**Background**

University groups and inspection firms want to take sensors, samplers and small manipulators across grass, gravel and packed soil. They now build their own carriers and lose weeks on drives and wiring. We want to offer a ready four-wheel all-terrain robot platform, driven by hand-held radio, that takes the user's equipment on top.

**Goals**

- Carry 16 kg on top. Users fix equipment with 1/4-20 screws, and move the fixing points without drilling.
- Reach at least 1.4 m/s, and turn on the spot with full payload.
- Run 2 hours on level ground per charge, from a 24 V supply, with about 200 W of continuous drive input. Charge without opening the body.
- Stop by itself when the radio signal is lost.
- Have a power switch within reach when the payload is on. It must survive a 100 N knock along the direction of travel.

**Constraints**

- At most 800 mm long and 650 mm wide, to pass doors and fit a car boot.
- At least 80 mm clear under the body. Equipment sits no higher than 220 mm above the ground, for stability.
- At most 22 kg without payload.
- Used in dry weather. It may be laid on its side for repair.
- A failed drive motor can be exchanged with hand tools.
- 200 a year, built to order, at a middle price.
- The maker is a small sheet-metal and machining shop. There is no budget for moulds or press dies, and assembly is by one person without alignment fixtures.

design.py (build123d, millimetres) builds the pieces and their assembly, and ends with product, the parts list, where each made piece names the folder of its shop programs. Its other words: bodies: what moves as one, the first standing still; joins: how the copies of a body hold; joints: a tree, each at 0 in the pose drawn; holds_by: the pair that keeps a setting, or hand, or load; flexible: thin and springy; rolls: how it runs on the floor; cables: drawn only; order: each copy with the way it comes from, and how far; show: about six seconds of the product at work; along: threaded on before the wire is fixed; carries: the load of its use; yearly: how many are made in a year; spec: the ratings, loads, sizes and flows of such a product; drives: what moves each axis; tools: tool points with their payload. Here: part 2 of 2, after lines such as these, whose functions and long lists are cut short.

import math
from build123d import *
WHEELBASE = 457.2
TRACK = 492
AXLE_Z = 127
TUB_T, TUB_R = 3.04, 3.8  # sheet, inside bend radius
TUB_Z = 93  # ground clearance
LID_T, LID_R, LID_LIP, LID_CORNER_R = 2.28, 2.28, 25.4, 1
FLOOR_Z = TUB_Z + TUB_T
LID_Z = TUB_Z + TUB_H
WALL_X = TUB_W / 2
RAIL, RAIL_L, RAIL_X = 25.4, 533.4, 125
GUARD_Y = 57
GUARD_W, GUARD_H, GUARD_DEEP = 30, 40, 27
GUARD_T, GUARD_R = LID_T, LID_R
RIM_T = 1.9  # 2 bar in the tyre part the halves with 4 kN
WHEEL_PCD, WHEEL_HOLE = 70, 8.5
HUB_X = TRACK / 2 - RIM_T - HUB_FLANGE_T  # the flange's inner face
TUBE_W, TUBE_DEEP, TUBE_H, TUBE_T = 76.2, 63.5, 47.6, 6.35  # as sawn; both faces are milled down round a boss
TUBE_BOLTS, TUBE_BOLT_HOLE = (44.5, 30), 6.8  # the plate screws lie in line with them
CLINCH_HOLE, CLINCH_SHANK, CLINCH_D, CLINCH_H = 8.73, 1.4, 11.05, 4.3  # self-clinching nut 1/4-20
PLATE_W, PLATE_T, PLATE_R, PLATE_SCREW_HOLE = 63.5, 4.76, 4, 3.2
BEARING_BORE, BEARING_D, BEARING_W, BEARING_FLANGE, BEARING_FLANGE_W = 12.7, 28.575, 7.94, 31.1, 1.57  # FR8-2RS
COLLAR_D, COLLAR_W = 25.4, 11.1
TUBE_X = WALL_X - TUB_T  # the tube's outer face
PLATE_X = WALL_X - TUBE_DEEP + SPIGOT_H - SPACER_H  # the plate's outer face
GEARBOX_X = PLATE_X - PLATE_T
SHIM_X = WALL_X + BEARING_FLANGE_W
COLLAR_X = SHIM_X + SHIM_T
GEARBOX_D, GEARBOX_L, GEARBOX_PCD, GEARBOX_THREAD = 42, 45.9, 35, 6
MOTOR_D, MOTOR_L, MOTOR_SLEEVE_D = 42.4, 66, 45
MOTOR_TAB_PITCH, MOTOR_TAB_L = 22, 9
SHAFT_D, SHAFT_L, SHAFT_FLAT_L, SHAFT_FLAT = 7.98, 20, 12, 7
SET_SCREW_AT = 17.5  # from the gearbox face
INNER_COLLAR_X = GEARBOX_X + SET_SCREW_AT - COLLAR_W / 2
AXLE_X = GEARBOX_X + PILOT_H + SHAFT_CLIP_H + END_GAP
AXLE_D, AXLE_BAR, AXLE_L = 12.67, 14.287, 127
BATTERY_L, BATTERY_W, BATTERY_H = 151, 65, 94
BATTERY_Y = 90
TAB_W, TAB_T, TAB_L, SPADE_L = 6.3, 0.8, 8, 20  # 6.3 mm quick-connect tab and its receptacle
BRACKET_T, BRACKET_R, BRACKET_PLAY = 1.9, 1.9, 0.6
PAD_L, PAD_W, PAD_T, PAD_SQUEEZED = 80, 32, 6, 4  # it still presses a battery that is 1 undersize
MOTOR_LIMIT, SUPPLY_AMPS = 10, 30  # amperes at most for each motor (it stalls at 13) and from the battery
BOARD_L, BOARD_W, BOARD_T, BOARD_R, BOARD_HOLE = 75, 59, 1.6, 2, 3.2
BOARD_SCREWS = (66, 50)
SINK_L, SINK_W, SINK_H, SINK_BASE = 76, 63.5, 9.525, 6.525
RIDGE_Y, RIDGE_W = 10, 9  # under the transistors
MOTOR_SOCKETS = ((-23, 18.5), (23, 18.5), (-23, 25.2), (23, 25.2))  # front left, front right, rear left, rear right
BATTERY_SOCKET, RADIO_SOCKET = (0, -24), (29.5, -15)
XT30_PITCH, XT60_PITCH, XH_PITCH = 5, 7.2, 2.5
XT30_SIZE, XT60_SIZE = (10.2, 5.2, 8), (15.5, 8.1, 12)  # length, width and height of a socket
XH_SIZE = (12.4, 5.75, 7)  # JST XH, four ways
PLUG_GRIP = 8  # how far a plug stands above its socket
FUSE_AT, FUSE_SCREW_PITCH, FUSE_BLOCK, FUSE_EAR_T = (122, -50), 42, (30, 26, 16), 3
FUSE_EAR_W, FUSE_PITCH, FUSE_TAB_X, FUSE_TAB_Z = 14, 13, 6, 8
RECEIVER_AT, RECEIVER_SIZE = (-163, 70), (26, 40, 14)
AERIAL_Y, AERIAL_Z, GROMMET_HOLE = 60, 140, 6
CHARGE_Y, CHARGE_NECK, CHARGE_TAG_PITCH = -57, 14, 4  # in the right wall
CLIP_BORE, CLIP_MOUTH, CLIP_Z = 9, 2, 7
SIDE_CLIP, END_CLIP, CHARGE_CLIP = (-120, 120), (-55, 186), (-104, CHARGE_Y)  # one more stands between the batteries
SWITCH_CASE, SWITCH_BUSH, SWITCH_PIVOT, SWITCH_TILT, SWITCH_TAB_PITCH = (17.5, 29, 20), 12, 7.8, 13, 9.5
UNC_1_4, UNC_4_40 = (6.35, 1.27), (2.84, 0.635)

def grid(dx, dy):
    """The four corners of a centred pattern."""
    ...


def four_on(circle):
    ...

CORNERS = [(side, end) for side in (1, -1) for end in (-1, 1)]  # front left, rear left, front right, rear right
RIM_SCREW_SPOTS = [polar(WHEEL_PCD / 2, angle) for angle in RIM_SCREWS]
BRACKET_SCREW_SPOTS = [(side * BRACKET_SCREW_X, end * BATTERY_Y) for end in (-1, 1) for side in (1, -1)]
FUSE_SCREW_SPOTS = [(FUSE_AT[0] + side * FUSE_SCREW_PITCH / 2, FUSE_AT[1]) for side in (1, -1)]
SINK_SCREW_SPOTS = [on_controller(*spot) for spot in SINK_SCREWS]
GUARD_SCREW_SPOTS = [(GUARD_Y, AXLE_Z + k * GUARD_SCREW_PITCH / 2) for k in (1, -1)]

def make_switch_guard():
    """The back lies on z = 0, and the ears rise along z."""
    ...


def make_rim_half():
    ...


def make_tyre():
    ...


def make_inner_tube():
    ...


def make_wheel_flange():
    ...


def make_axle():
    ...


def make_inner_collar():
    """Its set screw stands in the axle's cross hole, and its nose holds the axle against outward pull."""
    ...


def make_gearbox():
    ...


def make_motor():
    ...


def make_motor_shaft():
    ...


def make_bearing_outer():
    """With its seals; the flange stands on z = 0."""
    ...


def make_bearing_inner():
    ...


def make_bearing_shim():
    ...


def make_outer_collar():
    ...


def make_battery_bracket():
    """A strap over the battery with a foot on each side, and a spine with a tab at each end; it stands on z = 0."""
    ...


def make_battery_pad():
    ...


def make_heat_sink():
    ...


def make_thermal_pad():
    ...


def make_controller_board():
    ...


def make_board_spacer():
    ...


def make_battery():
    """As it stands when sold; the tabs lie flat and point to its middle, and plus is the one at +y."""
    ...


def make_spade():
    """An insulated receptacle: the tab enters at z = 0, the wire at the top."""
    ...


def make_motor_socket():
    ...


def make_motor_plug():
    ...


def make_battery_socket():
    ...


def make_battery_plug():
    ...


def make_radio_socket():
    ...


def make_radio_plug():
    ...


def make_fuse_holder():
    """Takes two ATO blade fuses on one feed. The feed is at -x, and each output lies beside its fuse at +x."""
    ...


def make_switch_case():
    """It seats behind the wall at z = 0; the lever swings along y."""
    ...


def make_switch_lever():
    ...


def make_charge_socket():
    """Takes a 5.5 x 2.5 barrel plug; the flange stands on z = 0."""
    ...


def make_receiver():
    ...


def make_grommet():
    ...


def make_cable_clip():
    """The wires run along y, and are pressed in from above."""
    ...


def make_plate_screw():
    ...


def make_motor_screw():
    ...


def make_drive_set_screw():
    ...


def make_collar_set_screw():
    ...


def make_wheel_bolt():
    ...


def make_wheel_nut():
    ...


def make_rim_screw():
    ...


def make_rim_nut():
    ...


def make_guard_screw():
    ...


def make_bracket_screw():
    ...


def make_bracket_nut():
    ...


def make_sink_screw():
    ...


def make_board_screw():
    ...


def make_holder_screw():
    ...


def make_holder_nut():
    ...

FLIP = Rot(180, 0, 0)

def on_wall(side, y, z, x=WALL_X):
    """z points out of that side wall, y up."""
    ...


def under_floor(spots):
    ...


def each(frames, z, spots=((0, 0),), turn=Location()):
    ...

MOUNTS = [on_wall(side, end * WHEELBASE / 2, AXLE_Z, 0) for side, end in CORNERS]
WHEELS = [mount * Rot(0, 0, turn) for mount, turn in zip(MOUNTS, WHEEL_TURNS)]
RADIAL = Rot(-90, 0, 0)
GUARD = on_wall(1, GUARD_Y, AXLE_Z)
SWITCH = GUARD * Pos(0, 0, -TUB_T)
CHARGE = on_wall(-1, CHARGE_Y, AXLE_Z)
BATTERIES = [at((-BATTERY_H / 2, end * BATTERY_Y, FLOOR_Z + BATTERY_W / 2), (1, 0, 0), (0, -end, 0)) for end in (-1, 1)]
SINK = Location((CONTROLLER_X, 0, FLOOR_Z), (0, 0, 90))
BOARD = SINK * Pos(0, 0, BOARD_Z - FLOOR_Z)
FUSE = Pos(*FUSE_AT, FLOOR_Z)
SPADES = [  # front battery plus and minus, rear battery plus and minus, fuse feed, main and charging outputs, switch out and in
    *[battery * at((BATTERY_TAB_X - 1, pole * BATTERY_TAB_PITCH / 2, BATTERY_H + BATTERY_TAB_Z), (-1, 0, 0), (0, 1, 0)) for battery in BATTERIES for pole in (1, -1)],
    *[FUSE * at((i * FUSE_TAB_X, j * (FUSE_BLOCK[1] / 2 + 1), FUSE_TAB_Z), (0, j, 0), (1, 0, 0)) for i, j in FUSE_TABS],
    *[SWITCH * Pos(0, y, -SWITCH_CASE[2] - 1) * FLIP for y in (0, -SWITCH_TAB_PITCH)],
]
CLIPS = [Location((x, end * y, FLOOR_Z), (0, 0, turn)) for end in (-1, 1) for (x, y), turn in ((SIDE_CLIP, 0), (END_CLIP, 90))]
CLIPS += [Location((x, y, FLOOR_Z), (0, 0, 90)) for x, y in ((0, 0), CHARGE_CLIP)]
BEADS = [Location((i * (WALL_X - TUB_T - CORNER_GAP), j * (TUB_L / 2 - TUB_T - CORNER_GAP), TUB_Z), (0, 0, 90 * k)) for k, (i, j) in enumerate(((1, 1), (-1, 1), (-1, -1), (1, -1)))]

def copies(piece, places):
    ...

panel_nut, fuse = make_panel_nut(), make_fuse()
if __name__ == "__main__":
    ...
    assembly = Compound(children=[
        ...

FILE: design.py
        *copies(make_plate_screw(), each(MOUNTS, WALL_X - TUBE_DEEP + TUBE_T, grid(*TUBE_BOLTS))),  # Plate screw
        *copies(make_gearbox(), each(MOUNTS, GEARBOX_X)),  # Gearbox
        *copies(make_motor(), each(MOUNTS, GEARBOX_X)),  # Motor
        *copies(make_motor_shaft(), each(WHEELS, GEARBOX_X)),  # Motor shaft
        *copies(make_motor_screw(), each(MOUNTS, PLATE_X, four_on(GEARBOX_PCD))),  # Motor screw
        *copies(make_bearing_outer(), each(MOUNTS, WALL_X)),  # Bearing outer ring
        *copies(make_bearing_inner(), each(WHEELS, SHIM_X - BEARING_W)),  # Bearing inner ring
        *copies(make_bearing_shim(), each(WHEELS, SHIM_X)),  # Bearing shim
        *copies(make_axle(), each(WHEELS, AXLE_X)),  # Axle
        *copies(make_inner_collar(), each(WHEELS, INNER_COLLAR_X)),  # Inner collar
        *copies(make_drive_set_screw(), each(WHEELS, GEARBOX_X + SET_SCREW_AT, [(0, SHAFT_FLAT - SHAFT_D / 2 + 9.5)], RADIAL)),  # Drive set screw
        *copies(make_outer_collar(), each(WHEELS, COLLAR_X)),  # Outer collar
        *copies(make_collar_set_screw(), each(WHEELS, COLLAR_X + COLLAR_W / 2, [(0, AXLE_D / 2 + 6.35)], RADIAL)),  # Collar set screw
        *copies(make_wheel_flange(), each(WHEELS, HUB_X)),  # Wheel flange
        *copies(make_rim_half(), each(WHEELS, TRACK / 2, turn=Rot(0, 180, 0)) + each(WHEELS, TRACK / 2)),  # Rim half
        *copies(make_tyre(), each(WHEELS, TRACK / 2)),  # Tyre
        *copies(make_inner_tube(), each(WHEELS, TRACK / 2)),  # Inner tube
        *copies(make_wheel_bolt(), each(WHEELS, HUB_X, four_on(WHEEL_PCD), FLIP)),  # Wheel bolt
        *copies(make_wheel_nut(), each(WHEELS, TRACK / 2 + RIM_T, four_on(WHEEL_PCD))),  # Wheel nut
        *copies(make_rim_screw(), each(WHEELS, TRACK / 2 + RIM_T, RIM_SCREW_SPOTS)),  # Rim screw
        *copies(make_rim_nut(), each(WHEELS, TRACK / 2 - RIM_T, RIM_SCREW_SPOTS, FLIP)),  # Rim nut
        GUARD * make_switch_guard(),  # Switch guard-1
        *copies(make_guard_screw(), [on_wall(1, y, z, WALL_X + GUARD_T) for y, z in GUARD_SCREW_SPOTS]),  # Guard screw
        SWITCH * make_switch_case(),  # Switch-1
        SWITCH * Location((0, 0, SWITCH_PIVOT), (-SWITCH_TILT, 0, 0)) * make_switch_lever(),  # Switch lever-1
        CHARGE * make_charge_socket(),  # Charge socket-1
        *copies(panel_nut, [GUARD * Pos(0, 0, GUARD_T), CHARGE * Pos(0, 0, -TUB_T) * FLIP]),  # Panel nut
        *copies(make_battery(), BATTERIES),  # Battery
        *copies(make_battery_bracket(), [Pos(0, end * BATTERY_Y, FLOOR_Z) for end in (-1, 1)]),  # Battery bracket
        *copies(make_battery_pad(), [Pos(0, end * BATTERY_Y, FLOOR_Z + BATTERY_W + PAD_SQUEEZED - PAD_T) for end in (-1, 1)]),  # Battery pad
        *copies(make_bracket_screw(), under_floor(BRACKET_SCREW_SPOTS)),  # Bracket screw
        *copies(make_bracket_nut(), [Pos(x, y, FLOOR_Z + BRACKET_T) for x, y in BRACKET_SCREW_SPOTS]),  # Bracket nut
        SINK * make_heat_sink(),  # Heat sink-1
        *copies(make_sink_screw(), under_floor(SINK_SCREW_SPOTS)),  # Sink screw
        SINK * Pos(0, RIDGE_Y, SINK_H) * make_thermal_pad(),  # Thermal pad-1
        *copies(make_board_spacer(), each([SINK], SINK_BASE, grid(*BOARD_SCREWS))),  # Board spacer
        BOARD * make_controller_board(),  # Controller board-1
        *copies(make_board_screw(), each([BOARD], BOARD_T, grid(*BOARD_SCREWS))),  # Board screw
        *copies(make_motor_socket(), each([BOARD], BOARD_T, MOTOR_SOCKETS)),  # Motor socket
        *copies(make_motor_plug(), each([BOARD], BOARD_T, MOTOR_SOCKETS)),  # Motor plug
        BOARD * Pos(*BATTERY_SOCKET, BOARD_T) * make_battery_socket(),  # Battery socket-1
        BOARD * Pos(*BATTERY_SOCKET, BOARD_T) * make_battery_plug(),  # Battery plug-1
        BOARD * Pos(*RADIO_SOCKET, BOARD_T) * make_radio_socket(),  # Radio socket-1
        BOARD * Pos(*RADIO_SOCKET, BOARD_T) * make_radio_plug(),  # Radio plug-1
        FUSE * make_fuse_holder(),  # Fuse holder-1
        FUSE * Pos(0, FUSE_PITCH / 2, FUSE_BLOCK[2]) * fuse,  # Main fuse-1
        FUSE * Pos(0, -FUSE_PITCH / 2, FUSE_BLOCK[2]) * fuse,  # Charge fuse-1
        *copies(make_holder_screw(), under_floor(FUSE_SCREW_SPOTS)),  # Holder screw
        *copies(make_holder_nut(), [Pos(x, y, FLOOR_Z + FUSE_EAR_T) for x, y in FUSE_SCREW_SPOTS]),  # Holder nut
        *copies(make_spade(), SPADES),  # Spade receptacle
        Location((*RECEIVER_AT, FLOOR_Z)) * make_receiver(),  # Receiver-1
        on_wall(-1, AERIAL_Y, AERIAL_Z, WALL_X - TUB_T / 2) * make_grommet(),  # Grommet-1
        *copies(make_cable_clip(), CLIPS),  # Cable clip
    ])


# ---------------------------------------------------------------- wiring

X, Y, Z = Vector(1, 0, 0), Vector(0, 1, 0), Vector(0, 0, 1)
POWER_WIRE, MOTOR_WIRE, CHARGE_WIRE = 3.4, 2.2, 2.2  # 12 AWG, 16 AWG, 16 AWG
SLACK_Z = FLOOR_Z + 55  # where the wires arch over the controller


def wire(d, colour, *way):
    return {"d": d, "finish": f"{colour} plastic", "through": [["frame", [round(v, 1) for v in Vector(point)], [round(v, 2) for v in Vector(heading).normalized()]] for point, heading in way]}


def mouth(place, height, sense):
    """Where a wire leaves (1) or enters (-1) a terminal, and its heading."""
    return (place * Pos(0, 0, height)).position, Plane(place).z_dir * sense


def spade(k, sense):
    return mouth(SPADES[k], SPADE_L - 2, sense)


def plugged(spot, size, offset, sense):
    return mouth(BOARD * Pos(spot[0] + offset, spot[1], BOARD_T), size[2] + PLUG_GRIP - 2, sense)


def motor_lead(side, end, pole):
    """From the motor's plug along the floor, through two clips, to its tab. The sides are wired with opposite polarity."""
    spot = MOTOR_SOCKETS[(side < 0) + 2 * (end > 0)]
    start, _ = plugged(spot, XT30_SIZE, pole * XT30_PITCH / 2, 1)
    a, z = 1.3 * side, FLOOR_Z + CLIP_Z - 1.3 * pole * end
    tab = Vector(side * (GEARBOX_X - GEARBOX_L - MOTOR_L - MOTOR_TAB_L / 2) + 3 * pole, end * WHEELBASE / 2, AXLE_Z + pole * side * MOTOR_TAB_PITCH / 2)
    height = SLACK_Z - 6 - 4 * end * (pole / 2 - side)
    arch = [((x, y, height), Y * end) for x, y in ((start.X, start.Y + end * 14), (SIDE_CLIP[0] - 8 + a, end * 56))]
    return wire(MOTOR_WIRE, "red" if pole > 0 else "black", (start, Z), *arch, ((SIDE_CLIP[0] + a, end * (SIDE_CLIP[1] - 6), z), Y * end), ((SIDE_CLIP[0] + a, end * (SIDE_CLIP[1] + 25), z), Y * end),
                ((END_CLIP[0] - 20, end * (END_CLIP[1] - a), z), X), ((END_CLIP[0] + 4, end * (END_CLIP[1] - a), z), X),
                ((END_CLIP[0] + 22, end * (END_CLIP[1] - 2 * a - 1.3 * pole), z), X), (tab - Y * end * 14, Y * end), (tab, Y * end))


def through_gap(y, height, way):
    """Through the clip between the two batteries; y and height count from its bore."""
    return [((-way * x, y, FLOOR_Z + CLIP_Z + height), X * way) for x in (BATTERY_H / 2, -12)]


def over_floor(x, y, height, heading):
    return (x, y, FLOOR_Z + height), heading


def bought(name, finish, grams=None, material=None, threads=None):
    return {"bought": name, "finish": finish, **{key: value for key, value in (("grams", grams), ("material", material), ("threads", threads)) if value}}


def thread(male, size, start, end):
    return {"male": male, "d": size[0], "pitch": size[1], "from": list(start), "to": list(end)}


def bolt(name, size, length, grams, finish="zinc steel"):
    return bought(name, finish, grams, "steel", [thread(True, size, (0, 0, 0), (0, 0, -length))])


def female(name, size, height, grams):
    return bought(name, "zinc steel", grams, "steel", [thread(False, size, (0, 0, 0), (0, 0, height))])


def made(folder, material, finish, **more):
    return {"folder": folder, "material": material, "finish": finish, **more}


def named(piece, *numbers):
    return [f"{piece}-{n}" for n in numbers]


def first(piece, count):
    return named(piece, *range(1, count + 1))


def four(piece, corner):
    return named(piece, *range(4 * corner - 3, 4 * corner + 1))


def five(piece, corner):
    return named(piece, *range(5 * corner - 4, 5 * corner + 1))


def put(names, way=None, travel=0):
    names = [names] if isinstance(names, str) else names
    return {"put": names, "from": list(way), "travel": travel} if way else {"put": names}


def drive_steps(n):
    """Gearmotor to plate, plate onto the tube's spigot, the tube's boss into the wall, the inner collar through the empty seat, then the bearing.
    The driver reaches the plate screws through the tube nuts."""
    out = X * CORNERS[n - 1][0]
    return [
        {"group": f"tube {n}", "steps": [put(f"Motor tube-{n}"), *[{"put": [name], "path": [list(-out * 4), list(Z * (20 if y > 0 else -20))]} for name, (_, y) in zip(four("Tube nut", n), grid(*TUBE_BOLTS))]]},
        {"group": f"drive {n}", "steps": [
            put([f"Gearbox-{n}", f"Motor-{n}", f"Motor shaft-{n}"]), put(f"Motor plate-{n}", out, 30), put(four("Motor screw", n), out, 30),
            put(four("Plate spacer", n), out, 25), put(f"@tube {n}", out, 30), put(four("Plate screw", n), out, 75)]},
        {"put": [f"@drive {n}"], "path": [list(-out * (TUB_T + 0.5)), list(Z * 90)]}, put(four("Tube bolt", n), out, 25),
        put(f"Inner collar-{n}", out, 70), put([f"Bearing outer ring-{n}", f"Bearing inner ring-{n}"], out, 20),
    ]


def wheel_steps(n):
    """The rim is closed round its tyre and bolted to the flange, and the axle goes through bearing and inner collar onto the motor shaft."""
    out, up = X * CORNERS[n - 1][0], Plane(WHEELS[n - 1]).y_dir
    return [
        {"group": f"rim {n}", "steps": [
            put(f"Rim half-{n}"), put([f"Tyre-{n}", f"Inner tube-{n}"], out, 80), put(f"Rim half-{n + 4}", out, 60),
            put(five("Rim screw", n), out, 50), put(five("Rim nut", n), -out, 50)]},
        {"group": f"wheel {n}", "steps": [
            put(f"Axle-{n}"), put(f"Wheel flange-{n}", out, 20), put(f"@rim {n}", out, 50),
            put(four("Wheel bolt", n), -out, 120), put(four("Wheel nut", n), out, 50), put(f"Outer collar-{n}", -out, 80), put(f"Bearing shim-{n}", -out, 80)]},
        put(f"@wheel {n}", out, 90), put([f"Drive set screw-{n}", f"Collar set screw-{n}"], up, 60),
    ]


WHEEL_NAMES = ("front left", "rear left", "front right", "rear right")
NUMBERS = (1, 2, 3, 4)
LEVER = X.rotate(Axis.Y, -SWITCH_TILT)
GEARMOTOR = "planetary gear motor 42 mm, 24 V 35 W, 49:1, 122 rpm, 1.6 N m"
BEARING = "flanged ball bearing FR8-2RS, 12.7 x 28.575 x 7.94"
TYRE = "pneumatic tyre 3.00-4 with inner tube, block tread, 150 kg"
TOGGLE = "toggle switch M12, on-off, SPST, 30 A 28 V DC"
COLLAR_THREAD = [thread(False, UNC_1_4, (0, COLLAR_D / 2, COLLAR_W / 2), (0, BEARING_BORE / 2, COLLAR_W / 2))]
PEAK_TORQUE = round(0.031 * MOTOR_LIMIT * 49 * 0.58, 1)  # N m an ampere, through 49:1 at 58 %
M4, M6, M12_FINE = (4, 0.7), (6, 1), (12, 1)

product = {
    "name": "Four-wheel skid-steer all-terrain robot platform",
    "yearly": 200,
    "pieces": {
        "Tub": made("tub", "aluminium 5052-H32", "aluminium", threads=[thread(False, UNC_4_40, (WALL_X, y, z - TUB_Z), (TUBE_X, y, z - TUB_Z)) for y, z in GUARD_SCREW_SPOTS]),
        "Lid": made("lid", "aluminium 5052-H32", "aluminium"),
        "Rail": made("rail", "aluminium 6063-T6", "anodised aluminium"),
        "Cross plate": made("cross_plate", "aluminium 5052-H32", "aluminium"),
        "Standoff": made("standoff", "aluminium 6061-T6", "aluminium"),
        "Switch guard": made("switch_guard", "aluminium 5052-H32", "aluminium"),
        "Motor tube": made("motor_tube", "aluminium 6061-T6", "aluminium"),
        "Motor plate": made("motor_plate", "aluminium 5052-H32", "aluminium", threads=[thread(False, UNC_4_40, (x, y, 0), (x, y, PLATE_T)) for x, y in grid(*TUBE_BOLTS)]),
        "Inner collar": made("inner_collar", "free-cutting steel 11SMnPb30", "zinc steel", threads=COLLAR_THREAD),
        "Axle": made("axle", "mild steel S235", "black paint"),
        "Wheel flange": made("wheel_flange", "mild steel S235", "black paint"),
        "Rim half": made("rim_half", "steel S355", "black paint"),
        "Battery bracket": made("battery_bracket", "aluminium 5052-H32", "aluminium"),
        "Battery pad": made("battery_pad", "foam", "black foam"),
        "Heat sink": made("heat_sink", "aluminium 6061-T6", "aluminium"),
        "Thermal pad": made("thermal_pad", "silicone", "grey rubber"),
        "Controller board": made("controller_board", "FR4", "green plastic"),
        "Corner bead": bought("TIG filler ER5356, as laid", "aluminium", 2.4, "aluminium 5052-H32"),
        "Gearbox": bought(GEARMOTOR, "steel", 270, "steel", [thread(False, M4, (x, y, 0), (x, y, -GEARBOX_THREAD)) for x, y in four_on(GEARBOX_PCD)]),
        "Motor": bought(GEARMOTOR, "zinc steel", 245, "steel"),
        "Motor shaft": bought(GEARMOTOR, "steel", 13, "steel C45"),
        "Bearing outer ring": bought(BEARING, "steel", 15, "bearing steel 100Cr6"),
        "Bearing inner ring": bought(BEARING, "steel", 7, "bearing steel 100Cr6"),
        "Bearing shim": bought("arbor shim 1/2 x 3/4 x 0.02 in", "steel", 0.6, "steel"),
        "Outer collar": bought("set screw shaft collar 1/2 in", "zinc steel", 30, "steel", COLLAR_THREAD),
        "Tyre": bought(TYRE, "black rubber", 600, "rubber"),
        "Inner tube": {**bought(TYRE, "black rubber", 150, "butyl rubber"), "flexible": True},
        "Battery": bought("sealed lead-acid battery 12 V 7 Ah, F2 tabs", "dark grey plastic", 2050, "ABS"),
        "Switch": bought(TOGGLE, "nickel", 22, "brass", [thread(True, M12_FINE, (0, 0, 0), (0, 0, SWITCH_BUSH))]),
        "Switch lever": bought(TOGGLE, "chrome", 5.5, "brass"),
        "Charge socket": bought("DC barrel socket, panel 5.5 x 2.5, M12, 30 V 5 A", "black plastic", 3, "PA6-GF30", [thread(True, M12_FINE, (0, 0, 0), (0, 0, -CHARGE_NECK))]),  # buy a 29 V, 2 A charger with it, to pack with the platform; it is not drawn
        "Fuse holder": bought("blade fuse block ATO, 2 ways on a common feed, 30 A 32 V, 6.3 tabs", "black plastic", 24, "PA6"),
        "Main fuse": bought("blade fuse ATO 30 A 32 V", "green plastic", 1.5, "PA6"),
        "Charge fuse": bought("blade fuse ATO 5 A 32 V", "#c8a060 plastic", 1.5, "PA6"),
        "Receiver": bought("radio receiver 2.4 GHz, 5 V 0.2 W, with failsafe and adhesive pad", "black plastic", 12, "ABS"),  # buy it as a set with its hand-held transmitter, to pack with the platform; that is not drawn
        "Motor socket": bought("XT30 board socket, 15 A, 30 A peak", "yellow plastic", 1, "PA6"),
        "Motor plug": bought("XT30 cable plug, 15 A, 30 A peak", "yellow plastic", 1, "PA6"),
        "Battery socket": bought("XT60 board socket, 30 A, 60 A peak", "yellow plastic", 3, "PA6"),
        "Battery plug": bought("XT60 cable plug, 30 A, 60 A peak", "yellow plastic", 4, "PA6"),
        "Radio socket": bought("JST XH board socket, 4 ways, 3 A", "white plastic", 0.4, "PA6"),
        "Radio plug": bought("JST XH cable plug, 4 ways, 3 A", "white plastic", 0.4, "PA6"),
        "Spade receptacle": bought("insulated quick-connect receptacle 6.3, 30 A", "yellow plastic", 1.5, "brass"),
        "Grommet": bought("rubber grommet for a 6 mm hole, 3 mm panel", "black rubber", 0.3, "rubber"),
        "Cable clip": bought("adhesive cable clip 19 x 19", "white plastic", 1, "PA6"),
        "Plate spacer": bought("nylon spacer #4, 3/8 x 1/16 in", "white plastic", 0.1, "PA6"),
        "Board spacer": bought("aluminium spacer M3, 6 x 4", "aluminium", 0.2, "aluminium 6061-T6"),
        "Tube bolt": bolt("hexagon bolt 1/4-20 x 1/2", UNC_1_4, 12.7, 5.8),
        "Tube nut": bought("self-clinching nut 1/4-20", "zinc steel", 2.6, "steel", [thread(False, UNC_1_4, (0, 0, -CLINCH_SHANK), (0, 0, CLINCH_H))]),
        "Plate screw": bolt("socket cap screw #4-40 x 3/8", UNC_4_40, 9.5, 0.7),
        "Drive set screw": bolt("socket set screw 1/4-20 x 3/8", UNC_1_4, 9.5, 1.6, "blackened steel"),
        "Collar set screw": bolt("socket set screw 1/4-20 x 1/4", UNC_1_4, 6.35, 1, "blackened steel"),
        "Rail screw": bolt("button head socket screw 1/4-20 x 3/8", UNC_1_4, 9.5, 3.3),
        "Cross plate screw": bolt("button head socket screw 1/4-20 x 1/2", UNC_1_4, 12.7, 4),
        "T-nut": bought("slide-in T-nut 1/4-20 for 10-series profile", "zinc steel", 6, "steel", [thread(False, UNC_1_4, (0, 0, -1.5), (0, 0, 3.2))]),
        "Guard screw": bolt("pan head screw #4-40 x 1/4, cross recess", UNC_4_40, 6.35, 0.5),
        "Lid screw": bolt("countersunk screw M6 x 16, cross recess, ISO 7046", M6, 16, 3.7),
        "Panel nut": female("panel nut M12 x 1", M12_FINE, 2.5, 1.1),
        "Motor screw": bought("ISO4762 M4x10", "blackened steel"),
        "Wheel bolt": bought("ISO4017 M8x20", "zinc steel"),
        "Wheel nut": bought("ISO7040 M8", "zinc steel"),
        "Rim screw": bought("ISO7380 M5x12", "zinc steel"),
        "Rim nut": bought("ISO7040 M5", "zinc steel"),
        "Standoff screw": bought("ISO7380 M6x16", "zinc steel"),
        "Bracket screw": bought("ISO7380 M5x12", "zinc steel"),
        "Bracket nut": bought("ISO7040 M5", "zinc steel"),
        "Sink screw": bought("ISO7380 M4x8", "zinc steel"),
        "Board screw": bought("ISO7045 M3x10", "zinc steel"),
        "Holder screw": bought("ISO7380 M4x12", "zinc steel"),
        "Holder nut": bought("ISO10511 M4", "zinc steel"),
    },
    "bodies": {
        "frame": ["Tub-1"],
        **{f"{name} wheel": [*[f"{piece}-{n}" for piece in ("Axle", "Wheel flange", "Tyre", "Inner tube", "Motor shaft", "Bearing inner ring", "Bearing shim", "Inner collar", "Outer collar", "Drive set screw", "Collar set screw")],
                             *named("Rim half", n, n + 4), *five("Rim screw", n), *five("Rim nut", n), *four("Wheel bolt", n), *four("Wheel nut", n)] for n, name in zip(NUMBERS, WHEEL_NAMES)},
        "switch lever": ["Switch lever-1"],
    },
    "joins": [
        *[[bead, "Tub-1", "weld"] for bead in first("Corner bead", 4)],  # TIG, open corner
        *[[f"Wheel flange-{n}", f"Axle-{n}", "weld"] for n in NUMBERS],  # a 3 mm TIG fillet on the inner side, laid before coating; it is not drawn
        *[[f"Bearing outer ring-{n}", f"Motor tube-{n}", "press"] for n in NUMBERS],
        *[[name, f"Motor tube-{n}", "press"] for n in NUMBERS for name in four("Tube nut", n)],
        *[[f"Battery pad-{n}", f"Battery bracket-{n}", "glue"] for n in (1, 2)],
        *[[name, "Tub-1", "glue"] for name in ("Receiver-1", *first("Cable clip", len(CLIPS)))],  # by their own adhesive pads
        *[[name, "Controller board-1", "solder"] for name in (*first("Motor socket", 4), "Battery socket-1", "Radio socket-1")],
        *[[f"{kind} plug-{n}", f"{kind} socket-{n}", "press"] for kind, n in (*[("Motor", n) for n in NUMBERS], ("Battery", 1), ("Radio", 1))],
        *[[name, tab, "press"] for name, tab in zip(first("Spade receptacle", 9), [*["Battery-1"] * 2, *["Battery-2"] * 2, *["Fuse holder-1"] * 3, *["Switch-1"] * 2])],
        ["Thermal pad-1", "Heat sink-1", "glue"],  # adhesive-backed
        *[[name, "Fuse holder-1", "press"] for name in ("Main fuse-1", "Charge fuse-1")],
        ["Grommet-1", "Tub-1", "snap"],
    ],
    "joints": [
        *[{"name": name, "type": "hinge", "on": "frame", "moves": f"{name} wheel", "at": [side * TRACK / 2, end * WHEELBASE / 2, AXLE_Z], "axis": [1, 0, 0]} for name, (side, end) in zip(WHEEL_NAMES, CORNERS)],
        {"name": "power switch", "type": "hinge", "on": "frame", "moves": "switch lever", "at": [TUBE_X + SWITCH_PIVOT, GUARD_Y, AXLE_Z], "axis": [0, 1, 0], "range": [0, 2 * SWITCH_TILT], "holds_by": ["Switch-1", "Switch lever-1"]},
    ],
    # 732 degrees a second are 122 rpm and 1.62 m/s. A turn on the spot with 16 kg takes 5.5 to 8.4 N m, by the ground's grip: the peak is for that, for seconds.
    "drives": [{"joint": name, "by": [f"Gearbox-{n}", f"Motor shaft-{n}"], "rated": 1.6, "peak": PEAK_TORQUE, "speed": 732, "brake": False} for n, name in zip(NUMBERS, WHEEL_NAMES)],
    "rolls": {"along": [0, -1, 0], "wheels": [[name, f"Tyre-{n}"] for n, name in zip(NUMBERS, WHEEL_NAMES)]},
    "tools": [{"on": "Rail-1", "at": [0, 0, LID_Z + LID_T + RAIL], "payload_kg": 16}],
    "carries": [{"on": first("Rail", 2), "newtons": 157}],
    # 24 V, 30 A at most: two 12 V 7 Ah batteries in series, 30 A fuse, power switch, battery plug. The switch cuts all drives.
    # Left channel, 12 A, 20 A peak: an H bridge, and for the front and the rear left motor each a shunt, its amplifier and a plug.
    # Right channel: the same for the right motors, with opposite polarity.
    # A channel is chopped back when either of its motors reaches 10 A, or the battery 30 A. The microcontroller sums each motor's
    # heat from its own current, and lowers the limit to the rated 2.1 A after 3 s at 10 A, or 10 s at 6 A.
    # 5 V, 1 A: the board's converter feeds its microcontroller and, by the radio lead, the receiver, which returns throttle and steering.
    # Charging, 29 V, 2 A: battery plus, 5 A fuse, centre pin of the barrel socket; its sleeve's wire is crimped in with the lead at battery minus.
    # The leads are soldered to the motors' and the charge socket's tabs. No conductor touches the tub.
    # The microcontroller stops the motors on loss of signal, on overheating and when the batteries are half spent.
    "cables": [
        wire(POWER_WIRE, "blue", spade(0, 1), *[over_floor(x, y, 55, heading) for x, y, heading in ((66, -61, X), (80, -46, Y), (80, 46, Y), (66, 61, -X))], spade(3, -1)),
        wire(POWER_WIRE, "red", spade(2, 1), over_floor(68, 62, 10, X), over_floor(116, 10, 8, -Y), spade(4, -1)),
        wire(POWER_WIRE, "red", spade(5, 1), over_floor(128, 36, 18, Y), spade(8, -1)),
        wire(POWER_WIRE, "red", spade(7, 1), ((124, GUARD_Y, AXLE_Z), -X), over_floor(92, 28, 22, -Y), *through_gap(1.8, 1.5, -1), over_floor(-46, 3, 32, Z - X * 0.5), ((-73, 3.6, SLACK_Z), -X),
             plugged(BATTERY_SOCKET, XT60_SIZE, XT60_PITCH / 2, -1)),
        wire(POWER_WIRE, "black", spade(1, 1), over_floor(66, -61, 10, X), over_floor(80, -46, 10, Y), over_floor(80, -28, 9, Y), *through_gap(-1.8, 1.5, -1), over_floor(-46, -3, 32, Z - X * 0.5), ((-73, -3.6, SLACK_Z), -X),
             plugged(BATTERY_SOCKET, XT60_SIZE, -XT60_PITCH / 2, -1)),
        wire(CHARGE_WIRE, "red", spade(6, 1), over_floor(112, -100, 5, -X), over_floor(87, -70, 3, Y), over_floor(86, -32, 3, Y), *through_gap(1.2, -2, -1), over_floor(-46, 1.2, 4, -X), over_floor(-70, -28, 3, -Y),
             over_floor(CHARGE_CLIP[0] + 8, CHARGE_Y + 1.2, CLIP_Z, -X), over_floor(CHARGE_CLIP[0] - 8, CHARGE_Y + 1.2, CLIP_Z, -X), ((3 + CHARGE_NECK - WALL_X, CHARGE_Y, AXLE_Z), -X)),
        wire(CHARGE_WIRE, "black", ((3 + CHARGE_NECK - WALL_X, CHARGE_Y, AXLE_Z - CHARGE_TAG_PITCH), X), over_floor(CHARGE_CLIP[0] - 8, CHARGE_Y - 1.2, CLIP_Z, X), over_floor(CHARGE_CLIP[0] + 8, CHARGE_Y - 1.2, CLIP_Z, X),
             over_floor(-66, -28, 3, Y), *through_gap(-1.2, -2, 1), over_floor(47, -1.2, 5, X), over_floor(74, -28, 4, -Y), over_floor(74, -46, 8, -Y), over_floor(63, -57, 10, -X), spade(1, -1)),
        *[motor_lead(side, end, pole) for side, end in CORNERS for pole in (1, -1)],
        wire(3, "grey", plugged(RADIO_SOCKET, XH_SIZE, 0, 1), ((-110, 43, SLACK_Z + 5), Y - X), ((-148, 74, SLACK_Z + 5), Y * 0.5 - X), ((RECEIVER_AT[0], RECEIVER_AT[1] + 12, FLOOR_Z + RECEIVER_SIZE[2] + 8), -Z)),
        wire(1.2, "grey", ((RECEIVER_AT[0], AERIAL_Y, FLOOR_Z + RECEIVER_SIZE[2]), Z), ((-WALL_X + 8, AERIAL_Y, AERIAL_Z), -X), ((-WALL_X - 3, AERIAL_Y, AERIAL_Z), -X), ((-WALL_X - 10, AERIAL_Y - 8, AERIAL_Z), -Y), ((-WALL_X - 10, AERIAL_Y - 40, AERIAL_Z), -Y)),
    ],
    # Every screw without a locknut gets threadlocker, except the lid's and the cross plates'. The outer collar is locked with the bearing pinched between
    # the two collars. A tyre is let down before its rim screws are undone; they keep the rim closed when the wheel nuts are off.
    "order": [
        put("Tub-1"), *[put(name, (Plane(place).x_dir + Plane(place).y_dir).normalized(), 15) for name, place in zip(first("Corner bead", 4), BEADS)],
        *[step for n in NUMBERS for step in drive_steps(n)],
        *[step for n in NUMBERS for step in wheel_steps(n)],
        put(first("Standoff", 4), Z, 80), put(first("Standoff screw", 4), -Z, 25),
        put("Switch guard-1", X, 20), put(first("Guard screw", 2), X, 35),
        {"put": ["Switch-1", "Switch lever-1"], "path": [list(-X * SWITCH_BUSH), list(-LEVER * 24), list(Z * 70)]}, {"put": ["Panel nut-1"], "path": [list(X * 8), list(LEVER * 30)]},
        put("Charge socket-1", -X, 25), {"put": ["Panel nut-2"], "path": [list(X * 20), list(Z * 60)]},
        put("Grommet-1", -X, 12),
        {"group": "controller", "steps": [put("Controller board-1"), put([*first("Motor socket", 4), "Battery socket-1", "Radio socket-1"], Z, 20)]},
        put("Heat sink-1", Z, 80), put(first("Sink screw", 3), -Z, 20), put(["Thermal pad-1", *first("Board spacer", 4)], Z, 80), put("@controller", Z, 80), put(first("Board screw", 4), Z, 80),
        put(["Fuse holder-1", "Receiver-1", *first("Cable clip", len(CLIPS))], Z, 80), put(first("Holder screw", 2), -Z, 20), put(first("Holder nut", 2), Z, 80),
        put(first("Battery", 2), Z, 80),
        *[step for n in (1, 2) for step in ({"group": f"bracket {n}", "steps": [put(f"Battery bracket-{n}"), put(f"Battery pad-{n}", -Z, 75)]}, put(f"@bracket {n}", Z, 80))],
        put(first("Bracket screw", 4), -Z, 20), put(first("Bracket nut", 4), Z, 80),
        *[{"put": [f"Spade receptacle-{n}"], "path": [list(Plane(SPADES[n - 1]).z_dir * 10), list(Z * 75)]} for n in (2, 3, 1, 4, 5, 6, 7, 9, 8)],  # the lower ones first
        put([*first("Motor plug", 4), "Battery plug-1", "Radio plug-1"], Z, 70), put(["Main fuse-1", "Charge fuse-1"], Z, 70),
        {"group": "lid", "steps": [
            put("Lid-1"), put(first("Rail screw", 6), -Z, 30), put(first("T-nut", 6), Z, 15), put(first("Rail", 2), -Y, RAIL_L)]},
        put("@lid", Z, 100), put(first("Lid screw", 4), Z, 40),
        put(named("T-nut", 7, 8, 9, 10), -Y, RAIL_L), put(first("Cross plate", 2), Z, 60), put(first("Cross plate screw", 4), Z, 60),
    ],
    "show": [
        {"move": {"roll": 600}, "seconds": 2},
        {"move": {"roll": -300}, "seconds": 2},
        {"move": {"roll": 0}, "seconds": 1.5},
        {"move": {"power switch": 2 * SWITCH_TILT}, "seconds": 0.5},
    ],
    "spec": {
        "size": [579, 711, 254], "grams": 18400,
        "volts": 24, "watts": 200, "run_hours": 2,  # four motors at 2.1 A; 84 Wh at about 40 W on level ground
        "loads": [*[{"joint": name, "newton_metres": PEAK_TORQUE} for name in WHEEL_NAMES],
                  {"on": "Switch guard-1", "newtons": 100, "way": [0, 1, 0], "at": [WALL_X + GUARD_DEEP, GUARD_Y - GUARD_W / 2, AXLE_Z]}],
        "mates": [["Motor plate-1", "PCD 35"], ["Wheel flange-1", "PCD 70"]],
    },
}
